Hi, next product: a powered hip exoskeleton for ordinary people. Think of older walkers who want to keep up on a day out, and hikers with a long climb ahead. It's worn round the waist and thighs and helps each leg swing forward and push back. We'll sell it online and through outdoor shops, 5,000 a year, as a premium product, though not at medical prices. Buyers put it on alone over their own trousers and boots, with no fitter and no tools. If a hip fails they send it back, and our workshop should be able to change that drive quickly.

Each hip has to give 40 N m in short bursts and 12 N m for long spells, and keep up with a leg swinging at 600 degrees a second. Let the thigh come up 90 degrees and go back 25. Whatever the electronics do, it must never push a thigh further back than 35 degrees. If the power goes, people still have to walk home in it. Waists run from 75 to 115 cm. Ready to walk, with batteries, I want 2.4 kg and no more than 520 mm across the hips, because people go through doors and sit on trains. The legs should fold away for packing.

We need four hours of walking, batteries that the wearer can change on the trail, and charging over USB-C. It'll be out in rain and dust, so IP54. How you build it, and who makes the parts, is up to you.

## Design

## What 40 N m does to a thigh

Ordinary trousers and boots rule out anything at the knee or foot, so the machine pushes between waist and thigh. I put the thigh plate 255 mm below the hip axis. The push is then 40 N m / 0.255 m = 157 N. At half that distance it would be twice as hard on the skin.

The drive stands outside the hip and the plate in front of the thigh, about 96 mm further in. The same push therefore also twists the leg's bearing with 157 N × 0.096 m = 15 N m. The waist takes the reaction. In a stride the hips push opposite ways, so whatever joins them is twisted.

## Drives at the hips, a closed tube behind the back

Motors behind the back with ropes to the hips would make slim sides. On a pulley of 40 mm radius, though, each rope pulls 40 / 0.04 = 1,000 N round bends, and its friction stays when the power is off. I put a drive at each hip instead, on a U-shaped frame with 388 mm between the leg discs.

The rear bridge is an extruded 6063 tube, 46 × 21.5 × 1.2 mm. Its worst twist is the 40 N m plus the 157 N acting at the hip 0.15 m below, 64 N m in all. The shear is 64,000 / (2 × 909 mm² × 1.2 mm) = 29 MPa in the plain tube, and more beside its openings. An open channel of the same wall would see over 1,000 MPa.

The arms follow the same rule. Each is a die-cast A380 shell, open toward the wearer so that the tool can draw. A cast cover with 10 mm lips, bonded and screwed in, closes it to a tube. Two tenons and two M4 screws join each arm to the bridge's end.

## 40 N m in 41 mm

The motor is a frameless outer-rotor type that gives 1.8 N m at 33 A. It needs about 25:1. With a 72-tooth ring, a single planetary stage of that ratio would need a sun of 3 teeth, so there are two stages: 7:1 (sun 12, planets 30) and 3.57:1 (sun 28, planets 22). The result is 1.8 × 25 × 0.9 = 40.5 N m. A 100:1 strain-wave gear would multiply the rotor's felt inertia by 16, which is wrong for walking home unpowered. There is no brake, for the same reason.

Both stages share one ring gear, and the stator sits on its outside. Stacked end to end, motor and gears would add at least the winding's 13 mm a side. Nested, the whole drive is 40.5 mm from the leg disc's inner face to the cap.

The second stage has five planets at 15 mm radius, so each pin takes 40 / (5 × 0.015) = 533 N. One crossed roller bearing, 40 × 51 × 5 mm, takes the 15 N m of tilt without a second bearing beside it. Three 3 mm dowels pass the torque to the disc: 40 / (3 × 0.0165) = 808 N each, or 114 MPa in shear.

At 12 N m the motor gives 0.53 N m at about 10 A. The driver board's heat goes through gap filler into the aluminium cap. Thermistors in the winding, at the power stage and on the drive base cut the current.

## A backward stop that electronics can't override

The control ends the swing at 25 degrees back, but a fault could drive on. So a lug on each leg disc meets a fixed block on the drive base at 27 degrees. A sprung pawl with a pad to lift it would also let the leg fold back for packing. But it would stop the leg only at 32 degrees, with 3 left for the give of strut and belt, the edge of its pin hole would reach 0.9 of yield, and someone could hold the pad pressed. The fixed block leaves 8 degrees and has nothing to press.

At full torque the block pushes with 40 / 0.0347 = 1,153 N, 5.2 mm from its foot. The foot is 12 mm long and 5.5 mm wide, so it bends with 1,153 × 5.2 / 132 mm³ = 45 MPa, and A380 yields at about 160.

## From the disc to the front of the thigh

Legs also move sideways. A free hinge 57.5 mm below the hip axis allows this, and it folds 111 degrees out and 96 in. It carries the drive's moment across its pin: 31 N m from the plate standing lower and 15 N m from it standing further in, together 34 N m. Over 25 mm between the bushes that is 1.4 kN each, or 33 MPa on 6 × 7 mm.

Below it a forged 7075 strut twists from facing outward to facing forward. The thigh plate tilts 15 degrees each way at its tip, so that it lies flat as the thigh moves. A 38 mm strap with foam pads closes round the leg.

## Two small packs ahead of the hips

One large pack behind the back is hard to reach while worn. Two packs, each of four 18650 cells in series, sit in front pouches. Each holds 14.4 V × 3 Ah = 43 Wh. One drives both hips in walking while the other waits, and for hard pushes each feeds its own hip with up to 22 A. They're to charge through their own USB-C ports.

## Tools that 5,000 sets pay for

- **Die casting:** arms, covers, bridge ends, drive bases and caps, with draft on their walls and milling only where other parts fit.
- **Forging:** leg discs and struts in 7075, the most highly stressed of the large parts.
- **Moulding:** brackets and thigh plates in PA6-GF30, and battery cases in flame-retardant PC-ABS.
- **Cutting and hardening:** planets and sun shaft in 16MnCr5.

Magnesium castings would be about a third lighter. I start with A380 for its wide supply and pay for that in mass.

## Leads, rain and the workshop

Power and signal leads run inside the arms, and none crosses a leg joint. An O-ring seals each leg disc. The caps are bonded, the keys are one with a silicone mat that seals their holes, and boots seal the battery inlets.

Each drive is built and tried on the bench with its driver board. It then goes into its arm from the wearer's side, and cap and leg disc follow. The hip units are plugged into the bridge, pushed home and screwed fast. Legs, belt and batteries come last. To change a drive, the workshop takes off the leg disc, cuts a silicone bead, removes four screws, draws the drive inward and unplugs it.

## Check against the brief

- **40 N m:** missed so far. Motor and gears give 40.5 N m by calculation, but only if the gears pass on the 90% I assumed. At 88% it's 39.6, so their efficiency has to be measured before release. I also estimate 0.86 of yield at the strut's knuckle. That is about 430 MPa, and 7075 stands only some 160 stride after stride.
- **12 N m for long spells:** to be tested. The base's 48 °C cut-off may reduce it on hot days. At 40 N m and 150 degrees a second a hip draws 260 W and gives 105 W, so at 12 N m at least 155 × 0.3² = 14 W stays as heat, and more because gear friction falls less steeply than the winding's loss. Whether cap and arm can shed that must be worked out first.
- **600 degrees a second:** missed. The rotor then turns at 2,500 rpm, about the most that 14.4 V allows even without load, and a part-empty pack gives less.
- **90 forward, 25 back:** met, with 100 and 25.
- **Never past 35 back:** to be tested. The stop stands at 27 and holds a steady 40 N m by calculation. The give of strut and belt, or a fast impact, could use up the 8 degrees left. The 45 MPa also leaves out the blow of leg and rotor on the block, which I still have to calculate before release.
- **Walking unpowered:** the legs are free; the drag is to be tested.
- **Waist 75 to 115 cm:** missed. The belt sets from 94 to 120 cm, so slimmer people need a second size.
- **2.4 kg:** missed. I estimate about 2.8 kg.
- **520 mm wide:** met, about 472 mm over the caps.
- **Folding:** to be tried, since the fixed stop leaves only the side hinges and the swing forward.
- **Tool-free wear, battery change:** no tools needed, with side-release buckles at waist and thighs, and a hook-and-loop flap and a pull-out plug at each pack. Whether older wearers manage them alone is to be tried.
- **USB-C:** missed so far. Each pack has an opening and a cover for the port, but the charging circuit isn't worked out yet.
- **Four hours:** to be tested. One pack allows 10.8 W on average, both together 21.6 W.
- **IP54:** to be tested.
- **Quick drive change:** the drive comes out as one unit but needs fresh gap filler under the cap; the time is to be tested.
- **Premium but not medical price:** not costed.

There is no separate emergency stop. Either power key, held for 0.4 s, cuts both packs without the processor.

These changes aren't in the model below yet, and all of them hold up its release:

1. **Strut:** a thicker knuckle, worked out for fatigue; it adds mass.
2. **Charging:** a USB-C charger in each pack that balances the cells and stops when they're full or hot.
3. **Speed:** a motor winding with fewer turns; driver and phase leads must then carry over 33 A.
4. **Mass:** magnesium castings, with the arms worked out again. Saving 0.4 kg that way takes 1.2 kg of castings, far more than there are: may the rest stay?
5. **Waist:** the second size, with a shorter belt and bridge.

design.py (build123d, millimetres) builds the pieces and their assembly, and ends with product, the parts list, where each made piece names the folder of its shop programs. Its other words: bodies: what moves as one, the first standing still; joins: how the copies of a body hold; joints: a tree, each at 0 in the pose drawn; stops: copies that meet at the end of a range; couples: gears, screws, belts and cables; cables: drawn only; order: each copy with the way it comes from, and how far; show: about six seconds of the product at work; stands: false if it is held, hung or bolted down; mounted: what a wall, door or bench holds; yearly: how many are made in a year; spec: the ratings, loads, sizes and flows of such a product; drives: what moves each axis; tools: tool points with their payload; tolerances: datums, sizes and fits that matter, by piece. Part 1 of 4:

FILE: design.py
"""Hip-assist walking exoskeleton: two planetary hip drives on a belt, each with a side hinge, a twisted strut and a tilting thigh cuff."""

import math
from functools import cache

from build123d import *


# ---------------------------------------------------------------- axes
# Hip frame: X backward, Y up, Z outward along the hip axis from the output disc's inner face.
HIP_AT, HIP_TOE, HIP_TILT = (194, 0, 297), 6, 3
HIP_FLEX = 9  # the output arm stands this far ahead of plumb when the thigh is upright
HIP_FORWARD, HIP_BACK = 100, 25  # forward the swing ends short of the battery; a fixed block stands just beyond each end
HINGE_DROP, HINGE_Z = 57.5, 3.5
SIDE_OUT, SIDE_IN = 111, 96  # folded for packing, outward onto the fork's pad or inward against the belt; no leg reaches either end
# Cuff frame: X across, Y backward from the middle of the strut's thickness, Z up from the tilt pin.
CUFF_AT, CUFF_YAW, CUFF_ROLL = (107.5, -166, 42), 3, 2
TILT_Y, TILT_RANGE, TILT_POSE = 7.5, 15, 2

# ---------------------------------------------------------------- hip housing
WALL, DRAFT = 1.6, 1.5
PARTING_Z, ARM_END_Z = 11, -45
ARM_Z, RAMP = 8, (52, 6)  # above the bulb the inner face falls toward the belt and deepens the arm: its level; where the ramp begins, its slope
BULB = [(44.1, 9), (43.5, 20), (42, 26), (39.6, 32), (36.8, 36.3), (35, 38)]  # radius, height
BULB_ROOM = [(42.2, 9), (42.05, 14), (41.8, 20), (40.3, 26), (38, 31.5), (35.2, 34.8)]
ROOT_PAD = (39.9, 77)  # where the arm's back wall runs into the bulb, a flat thickens it: distance from the axis, direction
ARM_ROWS = [  # front edge x, y; back edge x, y; crown z
    (-32, -25, -16, -22, 17), (-47, 2, -14, -2, 24), (-50, 32, -7, 20, 28), (-41, 61, -3, 41, 28),
    (-24, 85, 2, 59, 26), (2, 103, 18, 78, 26), (32, 120, 43, 98, 25), (62, 140, 72, 117, 19),
    (93, 156, 98, 131, 7), (118, 165, 120, 137, -10), (137, 168, 137, 138, -27), (149, 168, 149, 139, -42)]
ARM_EXTRA = [  # row by row, front wall, back wall and crown are so much thicker for the peak torque
    (0.6, 0, 0), (0.9, 0, 0), (0.5, 0.2, 0.3), (0.2, 0.2, 0.1), (0.3, 0.2, 0.5), (0, 0.4, 1.2), (0, 0.7, 0.8), (0, 0.6, 0.4), (0, 0.1, 0.4), (0.1, 0.1, 0.2), (0.8, 0.8, 0), (0, 0, 0)]
BEVEL_ROWS = [(2, 25.5, 27.2, 0.5), (3, 22.8, 27.5, 0), (4, 23, 25.7, 0), (5, 23.4, 25.7, 0), (6, 23.3, 24.7, 0)]  # row of the arm; heights of the facet's edges; lift where it runs out
BEVEL_END, BULB_CHAMFER = (24.5, 109, 45), (38.6, 35)  # the facet's step: x, y, slope; the chamfer round the ring: radius, height
ARM_FULLNESS, ARM_LEAN, ARM_BLEND = 3.8, 3, 11
ARM_FACE_RUN = [124, (50, -25), (128, -32)]  # the arm's inner face: flat past the bulb, then round the waist
SPINE, SPINE_T = [(-41, 66), (-24, 69), (22.5, 103.5), (38, 128)], 2  # a wall that closes the arm's section behind the key board
KEY_NOTCH = (-27.5, 68.4)
CEILING_Z, CAP_SEAT_Z, CAP_OPENING_R, CAP_R, CAP_TOP_Z, CAP_WALL = BULB_ROOM[-1][1], 36.5, 30.3, 31.2, 40.5, 1.1
TRIM_BORE_R, TRIM_R, TRIM_TOP_Z = 31.5, 33.7, 38.3
COVER_T, COVER_PLAY = 1.5, 0.15
COVER_FROM_Y, COVER_TO_X, LIP_FROM_Y, LIP_H, LIP_T, LIP_TIP = 3, 130, 17, 10, 1.5, 1.1  # the lip is bonded into the arm and makes it a tube
FLOOR_T, SILL_Z = 2.1, 12.5  # beyond the ramp the cover is thicker, and behind the control strip it rises to a sill
END_WALL, SADDLE_D, SADDLE_Z = (1.6, 7), 7, 14  # the cover's end wall is bonded to the tenons' blocks; saddles carry the lips past the bracket's screws
COVER_SCREWS = [(-39, 43), (-12.5, 56), (98, 142)]
BRACKET_SCREWS, BOSS_TIES = [(21, 89.2), (27.3, 102.6)], (-55, 150)  # and the directions in which their bosses meet a wall
ARM_END, TENON, TENON_R, TENON_ROOT_R, TENON_PLAY = (139, 153), (14, 26.6, 7), 2.2, 1, 0.04  # two tenons carry the drive's torque into the bridge
TENON_GAP, TENON_WEB, TENON_MOUTH = 6.6, 4.5, (3, 14)  # the leads pass between them, beside a web; the gap's mouth is cored wider: depth, width
BRIDGE_SCREWS = [(ARM_END[0], ARM_END[1] + k * 8.2) for k in (-1, 1)]
NECK_PLUG, NECK_PLUG_TURN = (-28.8, 45), 70  # the drive's supply plugs in here, beside the opening for the drive
BRACKET_FOOT = [(-11, 102, 12), (45, 135, 6), (52, 113, 5), (37, 80, 5), (5, 78, 4)]
BRACKET_RIM = [(-5.5, 94.5, 5), (37.5, 118, 5), (46, 110, 5), (34, 82.5, 5), (6, 81, 5)]
BRACKET_Z, BRACKET_NECK, BRACKET_WALL, BRACKET_TIE = (-9, 4), 2, 1.8, 115  # foot and rim; the neck stands so far inside the rim
SLEEVE_BORE, SLEEVE_D, SLEEVE_FLANGE, BRACKET_SLEEVE, BRACKET_FLANGE = 3.2, 6, (10, 0.8), 11, (8, 0.8)  # flanged spacers reach through belt and plastic, so that the screws clamp metal on metal

# ---------------------------------------------------------------- control strip
STRIP_ENDS, STRIP_TOP_Z, KEY_ROW_Z = ((-31, 77), (21, 114)), 22, 16.9
LAMP, KEYS, KEY_D = (-19, 2.6), [(3, 3), (21, 1.1)], 5.4  # mode and power key: place along the strip, height
KEY_FOOT_R, LENS_FOOT_R, KEY_ROOM, KEY_MAT, KEY_MAT_T = 2.95, 3.4, 2.3, (-13, 25.4), 1.2
KEY_RECESS, KEY_RECESS_DEPTH = (29, 8.6), 0.4
KEY_HOLE, LENS_HOLE, KEY_COLLAR_D, KEY_SQUEEZE = 6, 5.7, 8.2, 0.3  # a collar round each key seals on the mat
KEY_BOARD, KEY_BOARD_TOP, KEY_SCREWS = (50, 8, 1), -4.5, (-8, 12)

# ---------------------------------------------------------------- drive
MODULE, PRESSURE_ANGLE, SHIFT, BACKLASH = 0.6, 20, 0.3, 0.04
RING_TEETH, SUN1_TEETH, PLANET1_TEETH, SUN2_TEETH, PLANET2_TEETH = 72, 12, 30, 28, 22
PLANETS1, PLANETS2, PLANET2_START = 3, 5, 24
ORBIT1, ORBIT2 = MODULE * (SUN1_TEETH + PLANET1_TEETH) / 2, MODULE * (SUN2_TEETH + PLANET2_TEETH) / 2
RATIO1, RATIO2 = 1 + RING_TEETH / SUN1_TEETH, 1 + RING_TEETH / SUN2_TEETH
MAIN_BEARING, MAIN_BEARING_Z = (40, 51, 5), 7.5  # crossed roller bearing CRBT405A
ROTOR_BEARING, ROTOR_BEARING_Z = (10, 15, 3), 28.3  # ball bearing 6700
TIP_BEARING, TIP_BEARING_Z = (4, 9, 4), 7.5  # ball bearing 684
SEAL, SEAL_SEAT_R = (44, 1.5), 23.3
BASE_R, BASE_Z, BASE_T, BASE_HUB_R, BASE_HUB_Z, BASE_LIP_R, BASE_LIP_Z = 41.9, 12, 2, 31.6, 7, 22.3, 4.5
BASE_SCREW_R, RING_SCREW_R, PILLAR_D = 39, 28.3, 5.4
BASE_DOWEL, RING_DOWEL, RING_DOWEL_Z = (3, 8), (2.5, 6), 9  # they carry the reaction to the drive's torque
LEAD_HOLE, SENSOR_GROMMET = (0, 39), (1.5, 3, 5)
STOP_RADII, STOP_Z, STOP_W, STOP_LUG, OVERTRAVEL = (31.6, 37), 3.6, 12, (32.8, 9), 2  # the blocks clear the ring screws' heads; the lug: from its radius, so wide
RING_FLANGE_R, RING_FLANGE_T, RING_SHOULDER_R, RING_TIP_R, RING_BORE_R, RING_RECESS_R = 30.87, 2.6, 25, 21, 22.6, 23
RING_TEETH_Z, RING_TOP_Z, RING_LOBE_W, RING_SCALLOP_R = (13.7, 27.5), 29.2, 6, 2.6
CARRIER_Z, CARRIER_SHOULDER_R = (6.5, 13.5), 21
OUTPUT_SCREW_R, DOWEL_R, DOWEL_ANGLES, DOWEL, DOWEL_Z = 11, 16.5, (45, 135, 270), (3, 8), 3.4
DOWEL_POSITION = 0.012  # carrier and disc hold the dowels' places so closely that all three go in and share the torque
PLANET2_Z, PLANET2_W, PLANET2_PIN, NEEDLES = 13.8, 7, (4, 14), (4, 7, 7)
SPIDER_Z, SPIDER_R, SPIDER_WEB, SPIDER_BOSS_D, SPIDER_HUB_D, SPIDER_BUSH = (21.1, 24.1), 16.4, 1.6, 7.6, 11, (4, 5.5, 10)
PLANET1_Z, PLANET1_W, PLANET1_BUSH, POST_PLAY = 24.3, 3, (5, 7, 3), 0.02
SHAFT_D, SHAFT_Z, SUN1_Z, SHAFT_KNURL_D = 4, (7.2, 31.2), (24.4, ROTOR_BEARING_Z), 6.04
SHIELD_HUB_R, SHIELD_LIP_R = 9, 6.8
STATOR_BORE, STATOR_D, STATOR_Z, STATOR_STACK, STATOR_SLOTS, END_TURNS = 48.06, 65, 18.3, 8, 36, 2.5
ROTOR_D, ROTOR_YOKE_D, ROTOR_Z, ROTOR_POLES, AIR_GAP = 71, 68.6, (17.6, 27.4), 42, 0.4
BELL_Z, BELL_T, BELL_TOP_Z, BELL_HUB_R, BELL_BORE, BELL_WINDOW_R, BELL_WINDOW_D = 29.7, 1.2, 32.8, 14, 6, 24, 12
ENCODER_MAGNET, ENCODER_MAGNET_Z, MAGNET_BOSS_R = (6, 1.5), 31.9, 4.2  # flush in a boss on the bell, clear of the steel shaft's end
GUARD_INSIDE = [(36.25, BASE_Z + BASE_T), (36.1, 28.3), (33.1, 31.5), (28.6, 31.5)]  # radius, height
GUARD_OUTSIDE = [(37.25, BASE_Z + BASE_T), (37.05, 28.65), (33.5, 32.4), (28.65, 32.4)]
GUARD_FOOT_R, GUARD_FOOT_ANGLES, GUARD_FOOT_H, GUARD_PEG, GUARD_PEG_ANGLES, GUARD_SLOT = 39, (45, 135, 270), 4.4, (1.9, 1), (150, 330), (35.6, 7)
INSERT, INSERT_BOSS_D = (2, 3, 3), 5.2  # brass inserts: thread, diameter, length
DRIVER_D, DRIVER_T, DRIVER_Z, DRIVER_SCREW_R, DRIVER_SCREW_ANGLES = 59, 1, 35.3, 26.5, (30, 150, 270)
CODE_RING, CODE_RING_R, CODE_PILOT_H = (52, 60, 1.2), 28, 1  # a step on the disc's floor centres the ring
READ_HEAD, HEAD_PEG, HEAD_PEG_X = (9, 5, 3.2), (2, 2.5), 3  # two pegs place the head in reamed holes of the base
GAP_FILLER = (10, 24.5), (180, 262)  # between the cap and the board's power stage: radii, directions
CAP_LINER = (24.6, 29.7, 0.1)  # insulates the cap over the wires' solder joints: radii, thickness
BASE_BEAD_R, BEAD_ASIDE = 33.3, 5

# ---------------------------------------------------------------- output disc and side hinge
DISC_R, DISC_T = 42.5, 10
DISC_WEB, DISC_RIM_R, CUP_CORNER_R = 2, 40.6, 3.2
HUB_POCKET_D, HUB_POCKET_Z = 14, 4.7  # lightens the hub inside its screws
DISH_R, DISH_DEPTH, DISC_SEAT_Z, DISC_SEAT_D = 18, 3.5, 3.8, 6.4
NECK = [(25, -30, 0), (15.5, -44, 9), (21, -56, 0)]
NECK_Z = (0.5, 9.3)
BARREL_D, FORK_HALF, FORK_GAP, FORK_SLANT, FORK_ROOT, FORK_CORNER_R = 12, 24, 18.2, 20, 6.8, 1
NOSE_FROM, NOSE_SLOPE = -16, 25  # the front ear runs out like a chisel
FORK_PAD, FORK_PAD_Z = (15, 9), 10.5  # folded right out, the strut's tongue lies on this pad between the ears
KNUCKLE_W, HINGE_PIN, HINGE_PLAY, HINGE_BUSH, BUSH_FLANGE = 16, (6, 36), 0.02, (6, 8, 8), (11.9, 1)  # pin and flanged bushes
CIRCLIP, CIRCLIP_X = (8.4, 0.8), 18.8  # DIN 472 for an 8 mm bore, behind the pin in the rear ear

# ---------------------------------------------------------------- strut and cuff
STRUT_ROWS = [  # centre x, y, z; width; thickness; twist from facing outward to facing forward
    (208, -32, 206, 32, 4.5, 8), (209, -57, 177, 31, 4.2, 21), (203, -86, 154, 34, 4, 39), (186, -116, 140, 35, 4, 61),
    (160, -142, 130, 34, 4, 76), (131, -159, 115, 34, 4.4, 81), (111, -164, 94, 36, 5.2, 85)]
STRUT_ROOT, STRUT_TOP, STRUT_TIP = (35, 10), (35, 7.4), (34, 6.6)
STRUT_SHOULDER, SHOULDER_R, STRUT_END, STRUT_STRAIGHT, TIP_R, STRUT_SECTIONS = 8, 2, -40, 22, 8, 24
INSERT_W, INSERT_TOP, INSERT_R, INSERT_SUNK, INSERT_T = 16, 5, 3.5, 1.2, 1.6
BLOCK_SCREWS, BLOCK_SCREW_SEAT = (-30, -10), 0.7
TIP_POCKET, TIP_POCKET_FLOOR, TIP_BOSS_D = (24, 44, 3.2, 0, -3), -0.6, 10  # lightens the strut under the cuff block: width, length, corner, middle
BLOCK_W, BLOCK_Z, BLOCK_WALL, BLOCK_FRONT, BLOCK_RELIEF = 28, (-38, 56), 2, 2.9, (12, 3.5)
TILT_PIN, TILT_HOLES, LUG_X, LUG_W, LUG_R = (3, 28), (3, 3.2), 9, 4, 3.8  # the pin's knurled end bites into the block, and the lugs turn on it
TILT_KNURL = (3.08, 2)
PLATE_H, PLATE_T, PLATE_WEB_Y, PLATE_FRONT_Y, PLATE_CHEEK_X, PLATE_TIP = 68, 2.4, 23, 9.5, 18.5, (48.5, 37.5)
PLATE_SLOT, PLATE_TIP_T, SLOT_FLATS_Y = (32, 40.8, 40), 3.5, (22.6, 30.6)  # from, to, height: takes 38 mm webbing
BLOCK_BACK = TILT_Y + (PLATE_WEB_Y - TILT_Y) * math.cos(math.radians(TILT_RANGE)) - PLATE_H / 2 * math.sin(math.radians(TILT_RANGE))
WEB_W, WEB_T = 38, 1
STRAP_Y, STRAP_REAR_R, STRAP_CENTRE_Y, STRAP_OUTER_R, STRAP_INNER_R = PLATE_WEB_Y + PLATE_T + WEB_T / 2, 87, 111, 62, 24
FRONT_PAD, FRONT_PAD_R, FRONT_PAD_RISE = (122, 92, 30, 4, 8), 85, 4  # width, height, corner, rim and cushion thickness
REAR_PAD, REAR_PAD_RISE, REAR_PAD_TURN = (132, 84, 18, 4, 8), -5, 3
PAD_RIM, PAD_EDGE_R = 6, 1.8
VENT_D, VENT_PITCH, VENT_DEPTH = 1.6, 8, 2.5
BUCKLE, BUCKLE_BAR, BUCKLE_BAR_D, THIGH_BUCKLE_Y, SLIDER_Y = (84, 47, 8), 33, 3, 95, 96

# ---------------------------------------------------------------- belt
BELT_BACK_Y, BELT_RUN = 121, [30, (270, -19), 4, (93, -94), 7, (190, -46)]  # outer face, from the spine to the left tip
BAND_T, STIFFENER_T, PANEL_T, TAPE_T = 0.8, 0.7, 1, 0.5
LINING = -BAND_T - STIFFENER_T
BAND_EDGE = [(78, 489, 400), (225, 452, 400), (320, 452, 300), (372, 462, 150), (432, 456, 34), (432, 382, 34), (285, 358, 600), (160, 354, 400), (35, 374, 300)]
STIFFENER_EDGE = [(77, 482, 400), (224, 445, 400), (320, 445, 300), (372, 455, 150), (425, 449, 27), (425, 388, 27), (285, 365, 600), (161, 361, 400), (36, 381, 300)]
STIFFENER_VENTS = [(56, 60, 12, 65, 428), (38, 44, 12, 305, 406)]  # behind the lumbar pad and the hip pad: width, height, corner, middle
BELT_Z, PANEL_Z, TIP_Z = 415, 413.5, 419
PANEL_FROM, PANEL_TO, PANEL_H, PANEL_POINT = 251, 407, 62, 24  # its rear end runs to a point
LUMBAR_PAD, LUMBAR_Z, LUMBAR_SEAM = (206, 98, 36, 10, 15), 430, 48
HIP_PAD, HIP_PAD_AT, HIP_PAD_Z = (88, 106, 20, 5, 10), 288, 411
WEBBING_FROM, WEBBING_LEAVES, WEBBING_BEND_R, WAIST_BUCKLE_Y, TAIL_FOLD = 300, 365, 40, -139, 13
KEEPER_W, KEEPER_X, KEEPER_T = 24, 54, 1
BACKING_EDGE, BACKING_T = [(243, 372, 5), (243, 413, 5), (205, 413, 5), (205, 397, 8), (222, 372, 8)], 2.8  # spreads each bracket's load over the stiffener
WELL_BORE, WELL_D, WELL_FLOOR, WELL_PLAY = 8.3, 11, 2, 0.4  # its wells reach out through the belt and sink the screws' heads below its face
BACK_PLATE, BACK_PLATE_WINDOW = (58, 50, 1), (28, 26)  # and this plate the bridge's
CLIP_AT, CLIP_Z, CLIP_T, CLIP_WINDOW = 202, 451.5, 1.5, (10, 4, -7.2)
CLIP_EDGE = [(9, 5.6, 1.5), (9, -6, 6), (13, -16, 2.5)]
LEAD_PORT, LEAD_PORT_D = (157, 409), 14  # here the battery's lead leaves the lining for the bridge

# ---------------------------------------------------------------- pouches and batteries
POUCH_AT, POUCH_SHIFT, POUCH_Z = 317, 3, 365
POUCH_W, POUCH_H, POUCH_DEPTH, POUCH_R, POUCH_HEM, CLOTH_T = 86, 76, 27, 15, 3, 1
POUCH_EDGE_R, POUCH_BAND = 5, 9  # a tape binds the rim
FLAP_X, FLAP_TOP, FLAP_TIP, FLAP_REACH, FLAP_R = (-41, -4), 101, 43, 34, 7
PACK, PACK_R, PACK_WALL, PACK_LID_T, PACK_Z = (79, 22.6, 79), 4.5, 1.1, 1.5, 9.1
RIB = (1.1, 4.5)  # thickness, reach from the outside
CELL_SEAT_D, CRADLE_H, FINGER_H, CELL_RING = 18.5, 6, 4, (9, 17.4, 0.3)  # ribs on the case's floor and fingers under the insulator hold each cell at both ends; a ring covers its shoulder
CELL, CELL_BUTTON, CELL_PITCH, LINK = (18.4, 65), 1.2, 18.8, (26, 7, 0.2)  # 18650 cells
PACK_BOARD, PACK_BOARD_Z, CELL_SPACER, INSULATOR = (74.6, 19.4, 1.6), 69.5, (60, 16, 3), (76.4, 20, 1)  # the foam ends short of the charging socket's legs
TAB, TAB_X, TAB_SLOT, THERMISTOR = (6, 6.2, 5.8), 25.2, (0.8, 6.8), (2.4, 4.45, 58)  # end tabs: width, foot, leg; beads: size, beside the middle, height
XT30, XT30_BODY, XT30_NOSE, XT30_TAIL, XT30_PITCH, XT30_X = (10.2, 5.2), (5, 4), 6, (1.6, 3), 5, 11  # XT30 pair: bodies of the female and the male half
XT30_BACK = sum(XT30_BODY) + XT30_NOSE
USB_C = (12.8, 7)  # opening for a USB-C plug's 12.35 x 6.5 body
TETHER, TETHER_STUD, PULL_TAB = (4, 12.5), (1.8, 3), (8, 3.3, 1.2)  # the port cover's strap, anchor and tab
SOCKET_SEAL, SEAL_SQUEEZE = (12.6, 7.6), 0.2
PLUG, PLUG_X, PLUG_WALL, PLUG_POCKET, PLUG_SEAM = (42, 21, 10), 18, 1.1, (28, 7.6), 0.5
CORD_D, CORD_RISE = 2.4, 3.2  # the lead is two cords, one above the other; their middle over the lid

# ---------------------------------------------------------------- rear bridge but for its ends
# Bridge frame: X across, Y up, Z backward from the tube's front face.
BRIDGE_Z, BRIDGE_H, BRIDGE_DEPTH, BRIDGE_HALF, BRIDGE_WALL, BRIDGE_R, BRIDGE_BORE_R = 448.5, 46, 21.5, 117, 1.2, 2, 1.5
MOUTH_WALL, SPIGOT_L, SPIGOT_PLAY, SPIGOT_CORE, END_SCREW = 1.1, 9, 0.04, (32.8, 15.4), (4.6, 18.8)  # each mouth is milled to fit an end's spigot; the screws: from the mouth, height
END_ROWS = [(0, 23, 23, 0, 2, 2), (4, 22.3, 21.7, 0.15, 2.4, 3), (8, 19.6, 19.8, 0.3, 3, 4.2), (14, 11, 16.2, 0.5, 3, 5)]  # beyond the tube; top, bottom, inset; front and rear corner
END_FLOOR, END_CORE_R, END_DRAFT, CABLE_SLOT = 3, 1.5, 2, (11, 6.4)
END_PIT, FRONT_PIT = ((19, 16), 2.8, 4.5), ((5.3, 17.4), 3.2, 11)
BELT_SCREWS, RIVET_NUT, RIVET_NUT_FLANGE = [(x, y) for x in (-22, 22) for y in (-17.5, 17.5)], (5, 11), (7, 0.8)
MAIN_BOARD, MAIN_BOARD_Z, BOARD_PLAY, SLOT_RIB = (2 * (BRIDGE_HALF - SPIGOT_L - 0.2), 43, 1), 16, 0.15, (1, 1.6)
INLET, INLET_SLOT, BOOT = (84, -9), (12.8, 7.8), (20, 10.4, 5.3)
OUTLET_X, OUTLET_Y, OUTLET_TAIL, SIGNAL_PLUG = 87, 6.5, 3.1, (101, -8)  # the outlets' backs; their tails turn down so far behind them
WINDOW, WINDOW_Y = (24, 10), 3  # for the radio

# ---------------------------------------------------------------- wiring
ARM_WAY = [  # x, y, z in the hip's frame; how far the bundle's upward side leans from Z
    (138.4, 153, -55, 90), (137.6, 153, -46, 85), (134.5, 153, -36.5, 66), (127, 152, -27, 52), (117, 151, -18, 48), (106, 150, -9.5, 42), (95.5, 147.8, -3, 35), (85, 140, 3, 30),
    (75, 133, 8, 25), (63, 125, 12.5, 18), (52, 117, 15.5, 10), (42, 108, 17, 4), (32.6, 98.8, 17.6, 0), (24.2, 95.9, 17.6, 0), (17.6, 93.2, 17.6, 0), (6, 81.5, 17.6, 0), (-8, 69, 17.6, 0)]
KEY_WAY = [(-21, 62.4, 13), (-26.2, 64.2, 12.4), (-27.4, 69, 12.6)]
GUARD_WAY = [(39.7, 24.4), (38, 29), (34.2, 33), (30, 33.5)]  # radius, height: outside the guard, and over its top
WIRE_D, BUS_D, SIGNAL_D, KEY_LEAD_D, BALANCE_D, BEAD_LEAD_D, WIRE_PITCH, WIRE_HOLE = 1.8, 1.6, 1.2, 1, 0.8, 0.5, 1.9, 1.8
DRIVER_PAD_R, HARNESS_PADS, HARNESS_DROPS, SENSOR_PAD, WARMTH_PAD = 27, (106.5, 115.5, 130), (160, 165, 170), 90, 315
PHASE_PADS, PHASE_NOTCHES, PHASE_Z = (190, 205, 222), (190, 200, 210), 15
PHASE_WAY = [(30.6, 0.9), (33, 0.1), (35.1, 0), (37.2, 0.4), (38.9, 1.6), (40.1, 3.3), (40.4, 5.4)]  # radius, height over the lowest place: from the stator through the guard's notch
KEY_PLUG_X, BALANCE_Y, THERMISTOR_PITCH = -23.5, 2.9, 3.6
LEAD_WAY = [(247, 4.5, 456), (236, -0.9, 456.4), (225, -3.3, 454.6), (213, -2.85, 451.7), (CLIP_AT, -2.65, CLIP_Z), (192, -2.85, 451.2), (179.5, -3.2, 443), (175, -3.3, 427), (166, -3.6, 413.5),
            (LEAD_PORT[0], -0.6, LEAD_PORT[1]), (147, 2.3, 410), (133, 2, 419), (122, 4, 432), (111, 7.5, 438.5)]  # the battery's lead: along the belt, outside its outer face, height
# In each mouth of the bridge the arm's leads lie in two loops, given over the main board. Drawn out, they let the hip unit stand 60 off while they are plugged in.
SUPPLY_LOOP = [(110.2, 11.8, 7.6), (105, 16.2, 12), (96, 16, 12.2), (85, 15.6, 12.2), (77.6, 8, 12), (85, 0.6, 11.6), (98, 0, 10.6), (108, -0.6, 7.2)]
SIGNAL_LOOP = [(107, -12.6, 3.3), (102, -17.4, 3.3), (98, -17.5, 3.3), (85, -17.5, 3.3), (81, -17.5, 3.4), (76.4, -17.5, 8), (81, -17.5, 12.6), (85, -17.5, 12.7), (93, -16.4, 12.6), (102, -11, 12), (110, -3.6, 9)]

CLEAR = {2: 2.2, 2.5: 2.9, 3: 3.4, 4: 4.5}
PITCH = {2: 0.4, 2.5: 0.45, 3: 0.5, 4: 0.7}
PRESS, BOND, LEAD_IN = 0.02, 0.03, 0.3  # interference of a press fit, play for retaining compound, chamfer of a bore
FAR = 400


# ================================================================ helpers
def sin(a):
    return math.sin(math.radians(a))


def cos(a):
    return math.cos(math.radians(a))


def tan(a):
    return math.tan(math.radians(a))


def polar(r, a):
    return r * cos(a), r * sin(a)


def around(r, count, start=0):
    return [polar(r, start + 360 * k / count) for k in range(count)]


def outline(corners):
    """A face through corners (x, y) or (x, y, radius)."""
    points, ends, edges = [Vector(c[0], c[1]) for c in corners], [], []
    for k, c in enumerate(corners):
        p, r = points[k], c[2] if len(c) > 2 else 0
        a, b = (points[k - 1] - p).normalized(), (points[(k + 1) % len(points)] - p).normalized()
        half = a.get_angle(b) / 2
        ends.append((p + a * r / tan(half), p + (a + b).normalized() * (r / sin(half) - r), p + b * r / tan(half)) if r else (p, None, p))
    for k, (first, middle, last) in enumerate(ends):
        if middle is not None:
            edges.append(Edge.make_three_point_arc(first, middle, last))
        edges.append(Edge.make_line(last, ends[(k + 1) % len(ends)][0]))
    face = Face(Wire(edges))
    return face if face.normal_at().Z > 0 else -face


def oblong(w, h, r=0, x=0, y=0):
    return [(x + i * w / 2, y + j * h / 2, r) for i, j in ((-1, -1), (1, -1), (1, 1), (-1, 1))]


def symmetric(half):
    """Corners of a right half, then their mirror images."""
    return [*half, *((-c[0], *c[1:]) for c in reversed(half))]


def across(half):
    """Corners of an upper half, then their mirror images below."""
    return [*half, *((c[0], -c[1], *c[2:]) for c in reversed(half))]


def prism(corners, z0, z1, taper=0, on=Plane.XY):
    """An outline drawn from z0 to z1, narrowing by taper degrees."""
    face = corners if isinstance(corners, Face) else outline(corners)
    with BuildPart() as part:
        extrude(on.offset(z0) * face, amount=abs(z1 - z0), dir=on.z_dir * math.copysign(1, z1 - z0), taper=taper)
    return part.part.solid()


def turned(profile):
    """A profile of (radius, height) corners turned about Z."""
    return Solid.revolve(Plane.XZ * outline(profile), 360, Axis.Z)


def post(at, d, z0, z1, draft=0, on=Plane.XY):
    """A round of diameter d at z0 that widens by draft degrees toward z1."""
    plane = Plane(on.from_local_coords((*at, z0)), z_dir=on.z_dir * math.copysign(1, z1 - z0))
    h = abs(z1 - z0)
    return Solid.make_cone(d / 2, d / 2 + h * tan(draft), h, plane) if draft else Solid.make_cylinder(d / 2, h, plane)


def drilled(at, d, z0, z1, on=Plane.XY):
    """A blind hole from z0 to z1, with the drill's point beyond."""
    h = abs(z1 - z0)
    plane = Plane(on.from_local_coords((*at, z0)), z_dir=on.z_dir * math.copysign(1, z1 - z0))
    return plane * turned([(0, 0), (d / 2, 0), (d / 2, h), (0, h + d / 2 / tan(70))])


def tapped(at, d, z0, z1):
    """A blind thread from z0 to z1 in its core hole, which goes two pitches further."""
    way = math.copysign(1, z1 - z0)
    return [post(at, d, z0, z1), drilled(at, d - PITCH[d], z0, z1 + way * 2 * PITCH[d])]


def lead_in(at, d, z, way, on=Plane.XY):
    """The chamfer of a bore that starts at z and runs up (1) or down (-1)."""
    return post(at, d + 2 * LEAD_IN, z, z + way * 2 * LEAD_IN, -45, on)


def track(start, heading, run):
    """A path of straights (length) and bends (radius, degrees to the left), as legs (start, heading, length, turn)."""
    legs, p = [], Vector(*start)
    for item in run:
        length, turn = (item[0] * abs(math.radians(item[1])), item[1]) if isinstance(item, tuple) else (item, 0)
        legs.append((p, heading, length, turn))
        p, heading = spot(legs[-1:], length)
    return legs


def spot(legs, s, left=0):
    """Place and heading s along a track, and so far to its left."""
    for k, (p, heading, length, turn) in enumerate(legs):
        if s <= length or k == len(legs) - 1:
            swept = turn * s / length
            chord = 2 * length / math.radians(turn) * sin(swept / 2) if turn else s
            return p + Vector(*polar(chord, heading + swept / 2)) + Vector(*polar(left, heading + swept + 90)), heading + swept
        s -= length


def span(legs):
    return sum(leg[2] for leg in legs)


def beside(legs, left, s0=0, s1=None):
    """The track that runs to the left of another, between two of its places."""
    out, s = [], 0
    for _, _, length, turn in legs:
        a, b = max(s, s0), min(s + length, span(legs) if s1 is None else s1)
        if b - a > 1e-6:
            swept = turn * (b - a) / length
            out.append((*spot(legs, a, left), b - a - left * math.radians(swept), swept))
        s += length
    return out


def edges_of(legs):
    ends = [[spot([leg], leg[2] * f)[0] for f in (0, 0.5, 1)] for leg in legs]
    return [Edge.make_three_point_arc(*e) if leg[3] else Edge.make_line(e[0], e[2]) for leg, e in zip(legs, ends)]


def band(legs, right, left):
    """The face between two tracks beside this one."""
    a, b = edges_of(beside(legs, right)), edges_of(beside(legs, left))
    caps = [Edge.make_line(spot(legs, s, right)[0], spot(legs, s, left)[0]) for s in (0, span(legs))]
    face = Face(Wire([*a, caps[1], *reversed(b), caps[0]]))
    return face if face.normal_at().Z > 0 else -face


def wrapped(legs, t, corners, holes=(), windows=()):
    """Sheet of thickness t with a flat outline (along, height), holes (along, height, d) and windows, laid upright on a track."""
    rim, heights = [], [c[1] for c in corners]
    for edge in outline(corners).edges():
        count = round(edge.length / 6) + 3
        flat = [edge.position_at(k / count) for k in range(count + 1)]
        rails = [Edge.make_spline([spot(legs, p.X, side)[0] + Vector(0, 0, p.Y) for p in flat], parameters=list(range(count + 1))) for side in (-t - 1, t + 1)]
        rim.append(Face.make_surface_from_curves(*rails))
    sheet = prism(band(legs, -t / 2, t / 2), min(heights) - 5, max(heights) + 5)
    sheet = min((s for half in sheet.split(Shell(rim), keep=Keep.ALL) for s in half.solids()), key=lambda s: s.bounding_box().size.Z)
    places = [(*spot(legs, s), z, d) for s, z, d in holes]
    cuts = [*(post((0, 0), d, -t, t, on=Plane(p + Vector(0, 0, z), z_dir=(*polar(1, heading + 90), 0))) for p, heading, z, d in places), *(wrapped(legs, t + 1, window) for window in windows)]
    return sheet - cuts if cuts else sheet


def blend(values, u):
    """A smooth curve through evenly spaced values, read at u."""
    k = min(int(u), len(values) - 2)
    b, c, f = values[k], values[k + 1], u - k
    a, d = values[k - 1] if k else 2 * b - c, values[k + 2] if k + 2 < len(values) else 2 * c - b
    return b + f * (c - a + f * (2 * a - 5 * b + 4 * c - d + f * (3 * (b - c) + d - a))) / 2


def tip_radius(teeth, shift):
    return MODULE * (teeth / 2 + 1 + shift)


def involute_gear(teeth, shift, backlash, tip_r=None, root_r=None, root_fillet=0.12):
    """The face of a spur gear with a tooth on +X."""
    r = MODULE * teeth / 2
    base, tip_r, root_r = r * cos(PRESSURE_ANGLE), tip_r or tip_radius(teeth, shift), root_r or r - MODULE * (1.25 - shift)
    involute = lambda a: math.tan(a) - a
    thick = MODULE * (math.pi / 2 + 2 * shift * tan(PRESSURE_ANGLE)) - backlash
    half = lambda q: math.degrees(thick / 2 / r + root_fillet / q * (q == root_r) + involute(math.radians(PRESSURE_ANGLE)) - involute(math.acos(min(base / q, 1))))
    radii, edges = [root_r + (tip_r - root_r) * k / 4 for k in range(5)], []
    for k in range(teeth):
        a = 360 * k / teeth
        edges += [Edge.make_spline([Vector(*polar(q, a - half(q))) for q in radii]),
                  Edge.make_three_point_arc(*(polar(tip_r, a + j * half(tip_r)) for j in (-1, 0, 1))),
                  Edge.make_spline([Vector(*polar(q, a + half(q))) for q in reversed(radii)]),
                  Edge.make_three_point_arc(polar(root_r, a + half(root_r)), polar(root_r, a + 180 / teeth), polar(root_r, a + 360 / teeth - half(root_r)))]
    return Face(Wire(edges))


def mirrored(shape):
    with BuildPart() as part:
        add(shape.mirror(Plane.YZ), clean=False)
    return part.part


# ================================================================ frames
def hip_plane(side):
    out = Vector(side * cos(HIP_TOE) * cos(HIP_TILT), sin(HIP_TOE) * cos(HIP_TILT), sin(HIP_TILT))
    return Plane((side * HIP_AT[0], *HIP_AT[1:]), x_dir=(-sin(HIP_TOE), side * cos(HIP_TOE), 0), z_dir=out)


def at(frame, x, y, z):
    return (frame * Pos(x, y, z)).position


def way(frame, x, y, z):
    return at(frame, x, y, z) - frame.position


SIDES = (1, -1)  # left, right
BASE_SCREWS, BASE_DOWELS = [polar(BASE_SCREW_R, a) for a in (60, 120, 240, 300)], around(BASE_SCREW_R, 2)
RING_SCREWS, RING_DOWELS = around(RING_SCREW_R, 6), around(RING_SCREW_R, 3, 30)
GUARD_FEET, GUARD_PEGS = ([polar(GUARD_FOOT_R, a) for a in angles] for angles in (GUARD_FOOT_ANGLES, GUARD_PEG_ANGLES))
DRIVER_SCREWS = [polar(DRIVER_SCREW_R, a) for a in DRIVER_SCREW_ANGLES]
HEAD_PEGS = [(k * HEAD_PEG_X, CODE_RING_R) for k in (-1, 1)]
HIP = {s: hip_plane(s).location for s in SIDES}
OUTPUT = {s: HIP[s] * Rot(0, 0, -s * HIP_FLEX) for s in SIDES}
HINGE = {s: OUTPUT[s] * Pos(0, -HINGE_DROP, HINGE_Z) for s in SIDES}
STRUT = {s: Pos(HINGE[s].position) for s in SIDES}
CUFF = {s: Pos(s * CUFF_AT[0], *CUFF_AT[1:]) * Rot(0, 0, s * CUFF_YAW) * Rot(0, -s * CUFF_ROLL, 0) for s in SIDES}
TURN_OVER = {1: Location(), -1: Rot(0, 180, 0)}  # a piece that is alike above and below serves the right side upside down
BRIDGE = Plane((0, BELT_BACK_Y + RIVET_NUT_FLANGE[1], BRIDGE_Z), x_dir=(-1, 0, 0), z_dir=(0, 1, 0)).location
ALONG_Y = Plane((0, 0, 0), x_dir=(-1, 0, 0), z_dir=(0, 1, 0))
ALONG_X = Plane.YZ
PROFILE = Plane((0, 0, 0), x_dir=(1, 0, 0), z_dir=(0, -1, 0))
NECK_SEAT = Plane((*NECK_PLUG, 0), x_dir=(*polar(-1, NECK_PLUG_TURN), 0), z_dir=(0, 0, 1))  # X points out of the socket, toward the drive


def strip_plane(side):
    a, b = (Vector(side * x, y, KEY_ROW_Z) for x, y in STRIP_ENDS)
    along = (b - a).normalized()
    return Plane((a + b) / 2, x_dir=along, z_dir=Vector(-along.Y, along.X) * side)


STRIP = {s: HIP[s] * strip_plane(s).location for s in SIDES}
BELT_HALF = track((0, BELT_BACK_Y), 0, BELT_RUN)


def belt_track(left):
    """The whole belt from the right tip to the left one, so far outside its outer face."""
    half = beside(BELT_HALF, left)
    tip, heading = spot(half, span(half))
    run = [(length / abs(math.radians(turn)), turn) if turn else length for _, _, length, turn in half]
    return track((-tip.X, tip.Y), -heading, [*run[:0:-1], 2 * run[0], *run[1:]])


def belt_place(s, left):
    """How far from the spine the place s of the outer face lies on a track beside it."""
    return span(beside(BELT_HALF, left, 0, s))


def pouch_frame(side):
    """X along the belt, Y toward the body from the back of the pouch, Z up from its bottom."""
    p, heading = spot(BELT_HALF, POUCH_AT, PANEL_T + WEB_T)
    p += Vector(*polar(POUCH_SHIFT, heading))
    return Pos(side * p.X, p.Y, POUCH_Z) * Rot(0, 0, side * (heading + 180))


POUCH = {s: pouch_frame(s) for s in SIDES}
BATTERY = {s: POUCH[s] * Pos(0, -CLOTH_T - PACK[1] / 2, PACK_Z) * Rot(0, 0, 90 - 90 * s) for s in SIDES}
ARM_FACE = track((-80, ARM_Z), 0, ARM_FACE_RUN)
_foot, _slope = spot(ARM_FACE, span(ARM_FACE))
ARM_FACE = track((-80, ARM_Z), 0, [*ARM_FACE_RUN, (ARM_END_Z - _foot.Y) / sin(_slope)])


def face_z(x, lift=0.0):
    """Height at x of the arm's inner face, or of a surface so far above it."""
    lo, hi = 0, span(ARM_FACE)
    for _ in range(40):
        lo, hi = ((lo + hi) / 2, hi) if spot(ARM_FACE, (lo + hi) / 2, lift)[0].X < x else (lo, (lo + hi) / 2)
    return spot(ARM_FACE, lo, lift)[0].Y


def ramp_z(y):
    return PARTING_Z - max(y - RAMP[0], 0) * tan(RAMP[1])


def inner_z(x, y):
    return face_z(x) + max(ramp_z(y) - ARM_Z, 0)


def cover_seat(x, y):
    return inner_z(x - 3, y) + COVER_T


BACKING_Z = ARM_Z - BRACKET_SLEEVE  # where the flanges of the bracket's sleeves lie


def belt_holes(left):
    """Holes (along, height, d) of a layer of the belt, measured from its right tip."""
    start, heading, _, _ = BELT_HALF[3]
    r, middle = BELT_RUN[3][0], span(belt_track(left)) / 2
    holes = [(middle + x, BRIDGE_Z + y, SLEEVE_D + 0.1) for x, y in BELT_SCREWS]
    holes += [(middle + side * belt_place(LEAD_PORT[0], left), LEAD_PORT[1], LEAD_PORT_D) for side in SIDES]
    for x, y in BRACKET_SCREWS:
        p = at(HIP[1], x, y, BACKING_Z - 1)
        off = p - start - Vector(*polar(r, heading - 90))
        s = span(BELT_HALF[:3]) + r * math.radians(heading + 90 - math.degrees(math.atan2(off.Y, off.X)))
        holes += [(middle + side * belt_place(s, left), p.Z, WELL_D + 2 * WELL_PLAY) for side in SIDES]
    return holes


def stiffener_vents(left):
    middle = span(belt_track(left)) / 2
    return [oblong(w, h, r, middle + side * belt_place(s, left), z) for w, h, r, s, z in STIFFENER_VENTS for side in SIDES]


def belt_corners(edge, left):
    middle = span(belt_track(left)) / 2
    half = [(min(belt_place(s, left), middle - 1), z, r) for s, z, r in edge]
    return [(middle + s, z, r) for s, z, r in symmetric(half)]


# ================================================================ hip housing and what closes it
def arm_section(k, inset, hollow=False):
    """Middle and direction of a row of the arm, its foot and height, and its half width at a share of that height."""
    xa, ya, xb, yb, crown = ARM_ROWS[k]
    before, after = ARM_ROWS[max(k - 1, 0)], ARM_ROWS[min(k + 1, len(ARM_ROWS) - 1)]
    slope = (after[4] - before[4]) / math.hypot((after[0] + after[2] - before[0] - before[2]) / 2, (after[1] + after[3] - before[1] - before[3]) / 2)
    (front, back, top), across = ARM_EXTRA[k] if hollow else (0, 0, 0), Vector(xb - xa, yb - ya).normalized()
    a, b = Vector(xa, ya) + across * front, Vector(xb, yb) - across * back
    middle, half = (a + b) / 2 - Vector(inset / 2 * (k == len(ARM_ROWS) - 1), 0), (b - a).length / 2 - inset
    foot = inner_z(max(xa, xb) + 4, ya + 4) - 2 - (4 if k > 8 else 0) - inset / 4
    high = crown - (inset + top) * math.hypot(1, slope) - foot
    return middle, across, foot, high, lambda r: (half - high * tan(ARM_LEAN) * (r - 0.2)) * (1 - r ** ARM_FULLNESS) ** (1 / ARM_FULLNESS)


@cache
def arm_body(inset=0.0, hollow=False):
    """The swept arm, a body so far inside its skin, or its hollow; all reach past the inner face."""
    wires, turns, steps = [], [0, 2, 9, 22, 42, 66, 90, 114, 138, 158, 171, 178, 180], [0, 3, 6.2, 9.6, 13.8, 19.4, 30, 40.6, 46.2, 50.4, 53.8, 57, 60]
    rise = [sin(t) ** (2 / ARM_FULLNESS) if 0 < t < 180 else 0 for t in turns]
    for k in range(len(ARM_ROWS)):
        middle, across, foot, high, half = arm_section(k, inset, hollow)
        points = [middle + across * math.copysign(half(r), t - 90) + Vector(0, 0, foot + high * r) for t, r in zip(turns, rise)]
        wires.append(Wire([Edge.make_spline(points, parameters=steps), Edge.make_line(points[-1], points[0])]))
    return Solid.make_loft(wires)

@cache
def arm_bevel(inset=0.0):
    """What a facet takes off the arm's front shoulder, or off a body so far inside. It rises from the bulb and ends in a step beside the power key."""
    wires = []
    for k, *edges, lift in BEVEL_ROWS:
        middle, across, foot, high, half = arm_section(k, 0)
        a, b = (middle - across * half((z - foot) / high) + Vector(0, 0, z) for z in edges)
        slope = (b - a).normalized()
        out = across.cross(Vector(0, 0, 1)).cross(slope)
        wires.append(Wire.make_polygon([p + out * (lift - inset + h) for p, h in ((a - slope * 3, 0), (b + slope * 3, 0), (b + slope * 3, 5), (a - slope * 3, 5))]))
    step = Plane((*BEVEL_END[:2], ARM_ROWS[5][4]), z_dir=Vector(0, 0, cos(BEVEL_END[2])) - strip_plane(1).x_dir * sin(BEVEL_END[2]))
    return Solid.make_loft(wires).split(step.offset(-inset), Keep.TOP)


def bulb_body(rows):
    with BuildPart() as part:
        with BuildSketch(Plane.XZ):
            with BuildLine():
                Spline(*rows)
                Polyline(rows[-1], (0, rows[-1][1]), (0, rows[0][1]), rows[0])
            make_face()
        revolve(axis=Axis.Z)
    return part.part.solid()


def under_ramp(lift=0.0):
    far = 2 * RAMP[0]
    return prism([(-far, -99), (far, -99), (far, ramp_z(far) + lift), (RAMP[0], PARTING_Z + lift), (-far, PARTING_Z + lift)], -79, 50, on=ALONG_X)


def under_face(lift=0.0):
    *legs, (start, heading, _, _) = beside([*ARM_FACE[:-1], (*ARM_FACE[-1][:2], 1, 0)], lift)
    level = ARM_END_Z + lift
    corners = [start, (start.X + (level - start.Y) / tan(heading), level), (FAR / 2, level), (FAR / 2, -100), (-80, -100), legs[0][0]]
    face = Face(Wire([*edges_of(legs), *(Edge.make_line(a, b) for a, b in zip(corners, corners[1:]))]))
    return Solid.extrude(PROFILE.offset(-FAR / 2 - 20) * face, (0, -FAR, 0))


@cache
def inboard():
    """All that lies on the wearer's side of the arm's inner face."""
    return under_face() + under_ramp()


def under_floor(play=0.0):
    """All that lies on the wearer's side of the top of the cover's floor."""
    return under_face(FLOOR_T + play) + under_ramp(COVER_T + play)


def strip_window(play=0.0, foot_z=ARM_Z - 1):
    """The notch for the control strip, open toward the inner face."""
    half = (Vector(*STRIP_ENDS[1]) - Vector(*STRIP_ENDS[0])).length / 2 - play
    top, foot = KEY_ROW_Z - STRIP_TOP_Z + play, KEY_ROW_Z - foot_z
    half += (PARTING_Z - foot_z) * tan(4)
    return prism(symmetric([(half, foot), (half - (foot - top) * tan(4), top, 4 - play)]), -5.2, 7, on=strip_plane(1))


def key_pocket(beyond, z0, z1, taper):
    """The key board's side of the spine, and so far beyond the spine's middle."""
    (xa, ya), *_, (xb, yb) = SPINE
    return prism(Face(outline([*SPINE, (xb, yb + 10), (xa, yb + 10)]).outer_wire().offset_2d(beyond)), z0, z1, taper)


def key_notch(top):
    return prism(oblong(4, 12, 0, *KEY_NOTCH), ARM_Z + FLOOR_T + 0.6, top, 3 if top < KEY_ROW_Z else -3)


def spine():
    """With a rib that backs the key board behind the power key, and a web that ties in the bracket's upper boss"""
    along = Plane((*tuple(strip_plane(1).origin)[:2], 0), x_dir=strip_plane(1).x_dir, z_dir=(0, 0, 1))
    tie = Plane((*BRACKET_SCREWS[1], 0), x_dir=(*polar(1, BOSS_TIES[1]), 0), z_dir=(0, 0, 1))
    back, foot = KEY_BOARD_TOP - KEY_BOARD[2] - 0.08, ARM_Z + FLOOR_T
    with BuildPart() as part:
        add(key_pocket(SPINE_T / 2, foot, 30, -0.8))
        add([key_pocket(-SPINE_T / 2, foot, 30, 0.8), key_notch(15), under_floor(COVER_PLAY)], mode=Mode.SUBTRACT)
        add([prism(oblong(1.4, 4, 0, KEYS[1][0] - 1, back - 2), SILL_Z + COVER_PLAY, 30, -0.6, on=along), prism(oblong(4, 4.4, 0, 2), SADDLE_Z, 30, -1, on=tie)])
    return part.part


def tenon_gap():
    """The leads' way between the tenons, which a web joins on the crown's side."""
    step = TENON_MOUTH[0] - TENON[0] / 2
    half = [(TENON[0] / 2 - TENON_WEB, TENON_GAP / 2, TENON_R), (step, TENON_GAP / 2, 1), (step, TENON_MOUTH[1] / 2, 1.5), (-2 * TENON[0], TENON_MOUTH[1] / 2)]
    gap = Pos(*ARM_END) * outline(across(half))
    return prism(gap, ARM_END_Z, ARM_END_Z - 2 * TENON[2], -2) + prism(gap, ARM_END_Z, -18, 2)


def tenon_block():
    """Fills the arm's end, so that the tenons stand on side walls and crown"""
    return prism(oblong(24, 40, 0, COVER_TO_X + COVER_PLAY + 12, ARM_END[1]), ARM_END_Z, -18, -2) - tenon_gap()


@cache
def housing_casting():
    with BuildPart() as room:
        add(arm_body(WALL, hollow=True))
        add(arm_bevel(WALL + 0.2), mode=Mode.SUBTRACT)
        add([spine(), prism(oblong(100, 60, 0, -20, COVER_FROM_Y - 30), 0, 30, -DRAFT)], mode=Mode.SUBTRACT)
        add(bulb_body(BULB_ROOM) - prism(oblong(10, 40, 0, ROOT_PAD[0] + 5), BASE_Z + BASE_T + 0.8, 36, -1).rotate(Axis.Z, ROOT_PAD[1]))
        for a in range(0, 360, 60):
            add(prism(oblong(9, PILLAR_D, PILLAR_D / 2 - 0.05, BASE_SCREW_R + 4.5 - PILLAR_D / 2), BASE_Z + BASE_T, 36, -1).rotate(Axis.Z, a), mode=Mode.SUBTRACT)
        add([post(p, 5.4, cover_seat(*p) + COVER_T, cover_seat(*p) + 24, DRAFT) for p in COVER_SCREWS], mode=Mode.SUBTRACT)
        add([post(p, 6, SADDLE_Z, 30, DRAFT) for p in BRACKET_SCREWS], mode=Mode.SUBTRACT)
        add(tenon_block(), mode=Mode.SUBTRACT)
    with BuildPart() as part:
        add(bulb_body(BULB))
        add(arm_body())
        add(inboard(), mode=Mode.SUBTRACT)
        bulb, arm = (part.faces().filter_by(kind).sort_by(SortBy.AREA)[-1] for kind in (GeomType.REVOLUTION, GeomType.BSPLINE))
        fillet([e for e in arm.edges() if e in bulb.edges()], ARM_BLEND)
        add(arm_bevel(), mode=Mode.SUBTRACT)
        add(room.part, mode=Mode.SUBTRACT)
        add(turned([(0, CEILING_Z), (CAP_OPENING_R - 0.1, CEILING_Z), (CAP_OPENING_R, CAP_SEAT_Z), (TRIM_R + 0.1, CAP_SEAT_Z), (TRIM_R + 0.2, BULB[-1][1] - 0.1), BULB_CHAMFER, (BULB_CHAMFER[0] + 0.2, 39), (0, 39)]), mode=Mode.SUBTRACT)
        add(strip_window(), mode=Mode.SUBTRACT)
    return part.part


def tenon_outline(play=0.0):
    """Round both tenons."""
    return oblong(TENON[0] + 2 * play, TENON[1] + 2 * play, TENON_R + play, *ARM_END)


def housing_threads():
    """Tapped holes: place, size, from and to."""
    return [*((p, 2.5, BASE_Z + BASE_T, BASE_Z + BASE_T + 7) for p in BASE_SCREWS),
            *((p, 2.5, cover_seat(*p) + COVER_T, cover_seat(*p) + COVER_T + 5.5) for p in COVER_SCREWS),
            *((p, 3, SADDLE_Z, SADDLE_Z + 8.2) for p in BRACKET_SCREWS),
            *((p, 4, ARM_END_Z - TENON[2], ARM_END_Z + 3) for p in BRIDGE_SCREWS)]


@cache
def make_left_housing():
    with BuildPart() as tenons:
        add([prism(tenon_outline(), ARM_END_Z, ARM_END_Z - TENON[2]), prism(tenon_outline(2), ARM_END_Z, ARM_END_Z + 1)])
        chamfer(tenons.faces().sort_by(Axis.Z)[0].edges(), LEAD_IN)
        fillet(tenons.faces().filter_by(Axis.Z).sort_by(Axis.Z)[1].inner_wires()[0].edges(), TENON_ROOT_R)
        split(bisect_by=Plane.XY.offset(ARM_END_Z), keep=Keep.BOTTOM)
        add(tenon_gap(), mode=Mode.SUBTRACT)
    with BuildPart() as part:
        add([housing_casting(), tenons.part])
        add([cut for hole in housing_threads() for cut in tapped(*hole)], mode=Mode.SUBTRACT)
        add([drilled(p, BASE_DOWEL[0] + BOND, BASE_Z + BASE_T, BASE_Z + BASE_DOWEL[1] + 1) for p in BASE_DOWELS], mode=Mode.SUBTRACT)
    return part.part


def make_right_housing():
    return mirrored(make_left_housing())


def within_lip():
    """The room between the cover's two lips."""
    wires = []
    for k, (xa, _, xb, _, _) in enumerate(ARM_ROWS):
        middle, across, foot, high, half = arm_section(k, WALL + COVER_PLAY, hollow=True)
        tops = {side: face_z(min(x, COVER_TO_X - 10), LIP_H) if x < COVER_TO_X else ARM_END_Z + END_WALL[1] for side, x in ((-1, xa), (1, xb))}
        corner = lambda side, up: middle + across * side * (half(min((tops[side] - foot) / high, 0.86)) - LIP_TIP + up * tan(DRAFT)) + Vector(0, 0, tops[side] + up)
        wires.append(Wire.make_polygon([corner(-1, -22), corner(1, -22), corner(1, 16), corner(-1, 16)]))
    return Solid.make_loft(wires)


def sill():
    """Thickens the cover toward the upper end of the control strip, where the arm's front wall takes the load again"""
    low, high = KEY_ROW_Z - ARM_Z - FLOOR_T + 0.2, KEY_ROW_Z - SILL_Z
    ramp = prism([(-15, low), (15, high), (48, high), (48, low)], -12, 8, on=strip_plane(1))
    return ramp & key_pocket(-SPINE_T / 2 - COVER_PLAY, ARM_Z + FLOOR_T - 0.5, 20, 0.8)


@cache
def make_left_arm_cover():
    top, clear = ARM_Z + FLOOR_T - 0.5, SPINE_T / 2 + COVER_PLAY
    above = lambda y: prism(oblong(FAR, FAR, 0, 0, y + FAR / 2), ARM_END_Z - 5, 40)
    with BuildPart() as lip:
        add(under_face(LIP_H) & above(LIP_FROM_Y))
        add(within_lip() - key_pocket(clear + LIP_T, ARM_Z, 30, 1), mode=Mode.SUBTRACT)
        add([post(p, SADDLE_D, SADDLE_Z, top, 20) for p in BRACKET_SCREWS])
        add(prism(oblong(2 * END_WALL[0], 60, 0, COVER_TO_X, ARM_END[1]), ARM_END_Z + END_WALL[1], ARM_END_Z + 1, -8))
        add([key_pocket(clear, top, 30, -0.8), key_notch(30)], mode=Mode.SUBTRACT)
        add([Pos(*p) * post(polar(1.5, a), 9.6, SADDLE_Z, 30, 35) for p, a in zip(BRACKET_SCREWS, BOSS_TIES)], mode=Mode.SUBTRACT)  # the lip dips where these bosses stand in the walls
    with BuildPart() as part:
        add([under_floor() & above(COVER_FROM_Y + 0.5), lip.part, sill()])
        add([post(p, 7.6, cover_seat(*p) + COVER_T, cover_seat(*p) - 10, 1) for p in COVER_SCREWS])
        add([prism(oblong(XT30_BODY[0], 1.6, 0.5, -XT30_BODY[0] / 2, k * (XT30[1] / 2 + 0.95)), PARTING_Z + 1, PARTING_Z + COVER_T + 4, 2, on=NECK_SEAT) for k in (-1, 1)])  # cradle for the drive's socket
        add(arm_body(WALL + COVER_PLAY, hollow=True), mode=Mode.INTERSECT)
        add((strip_window(COVER_PLAY) & arm_body()).split(Plane.XY.offset(PARTING_Z - 0.1), Keep.BOTTOM) - arm_body(2 * WALL))  # the control strip stands on this edge
        add([inboard(), prism(oblong(30, 60, 0, COVER_TO_X + 15, ARM_END[1]), ARM_END_Z, -18, -2)], mode=Mode.SUBTRACT)
        add([post(p, 5.1, cover_seat(*p), cover_seat(*p) - 12, 2) for p in COVER_SCREWS], mode=Mode.SUBTRACT)
        add([*(post(p, CLEAR[2.5], cover_seat(*p) - 1, 20) for p in COVER_SCREWS), *(post(p, CLEAR[3], 0, 20) for p in BRACKET_SCREWS)], mode=Mode.SUBTRACT)
        add(post((0, 0), 2 * BASE_R + COVER_PLAY, PARTING_Z, 20, DRAFT), mode=Mode.SUBTRACT)
    return part.part


def make_right_arm_cover():
    return mirrored(make_left_arm_cover())


@cache
def make_cap():
    """The driver board's heat sink."""
    rim = CAP_R - 1.3
    with BuildPart() as part:
        with BuildSketch(Plane.XZ):
            with BuildLine():
                TangentArc((0, CAP_TOP_Z), (CAP_R - 0.05, TRIM_TOP_Z), tangent=(1, 0))
                Polyline((CAP_R - 0.05, TRIM_TOP_Z), (CAP_R, CAP_SEAT_Z), (rim, CAP_SEAT_Z), (rim - 0.05, TRIM_TOP_Z - CAP_WALL + 0.2))
                TangentArc((0, CAP_TOP_Z - CAP_WALL), (rim - 0.05, TRIM_TOP_Z - CAP_WALL + 0.2), tangent=(1, 0))
                Line((0, CAP_TOP_Z - CAP_WALL), (0, CAP_TOP_Z))
            make_face()
        revolve(axis=Axis.Z)
    return part.part


def make_gap_filler():
    """Carries the heat of the driver's power stage from the board's back to the cap"""
    (inner, outer), (first, last) = GAP_FILLER
    with BuildPart() as part:
        with BuildSketch(Plane.XZ.rotated((0, 0, first))):
            add(outline([(inner, DRIVER_Z + DRIVER_T), (outer, DRIVER_Z + DRIVER_T), (outer, TRIM_TOP_Z + 0.2), (inner, CAP_TOP_Z - CAP_WALL)]))
        revolve(axis=Axis.Z, revolution_arc=last - first)
        add(make_cap(), mode=Mode.SUBTRACT)
    return part.part


def make_cap_liner():
    """Follows the cap's inside"""
    inner, outer, t = CAP_LINER
    with BuildPart() as part:
        add((Pos(0, 0, -t) * make_cap()) & sleeve(2 * inner, 2 * outer, CAP_TOP_Z))
        add(make_cap(), mode=Mode.SUBTRACT)
    return part.part


def make_trim_ring():
    with BuildPart() as part:
        add(turned([(TRIM_BORE_R + 0.05, CAP_SEAT_Z), (TRIM_R, CAP_SEAT_Z), (TRIM_R - 0.05, TRIM_TOP_Z - 0.2, 0.3), (TRIM_BORE_R, TRIM_TOP_Z)]))
    return part.part


@cache
def make_left_strip():
    own = strip_plane(1).location.inverse()
    with BuildPart() as part:
        add(own * ((strip_window(0.15, PARTING_Z) & arm_body()) - arm_body(WALL)))
        for x in KEY_SCREWS:  # posts for the key board
            add(post((x, 0), 4.4, KEY_BOARD_TOP, 8, 1) & own * arm_body(WALL / 2))
            add(post((x, 0), 1.92, KEY_BOARD_TOP - 1, KEY_BOARD_TOP + 4.2, -0.6), mode=Mode.SUBTRACT)
        add([post((x, 0), KEY_COLLAR_D, KEY_BOARD_TOP + KEY_MAT_T - KEY_SQUEEZE, 8, 1) & own * arm_body(WALL / 2) for x, _ in KEYS])
        add(prism(oblong(*KEY_RECESS, KEY_RECESS[1] / 2 - 0.05, (KEYS[0][0] + KEYS[1][0]) / 2), -4, 8, -1) - own * arm_body(KEY_RECESS_DEPTH), mode=Mode.SUBTRACT)
        add([post((LAMP[0], 0), LENS_HOLE, -4, 8), *(post((x, 0), KEY_HOLE, 5, -4, 1) for x, _ in KEYS)], mode=Mode.SUBTRACT)
    return part.part


def make_right_strip():
    with BuildPart() as part:
        add(make_left_strip().mirror(Plane.XZ))
    return part.part
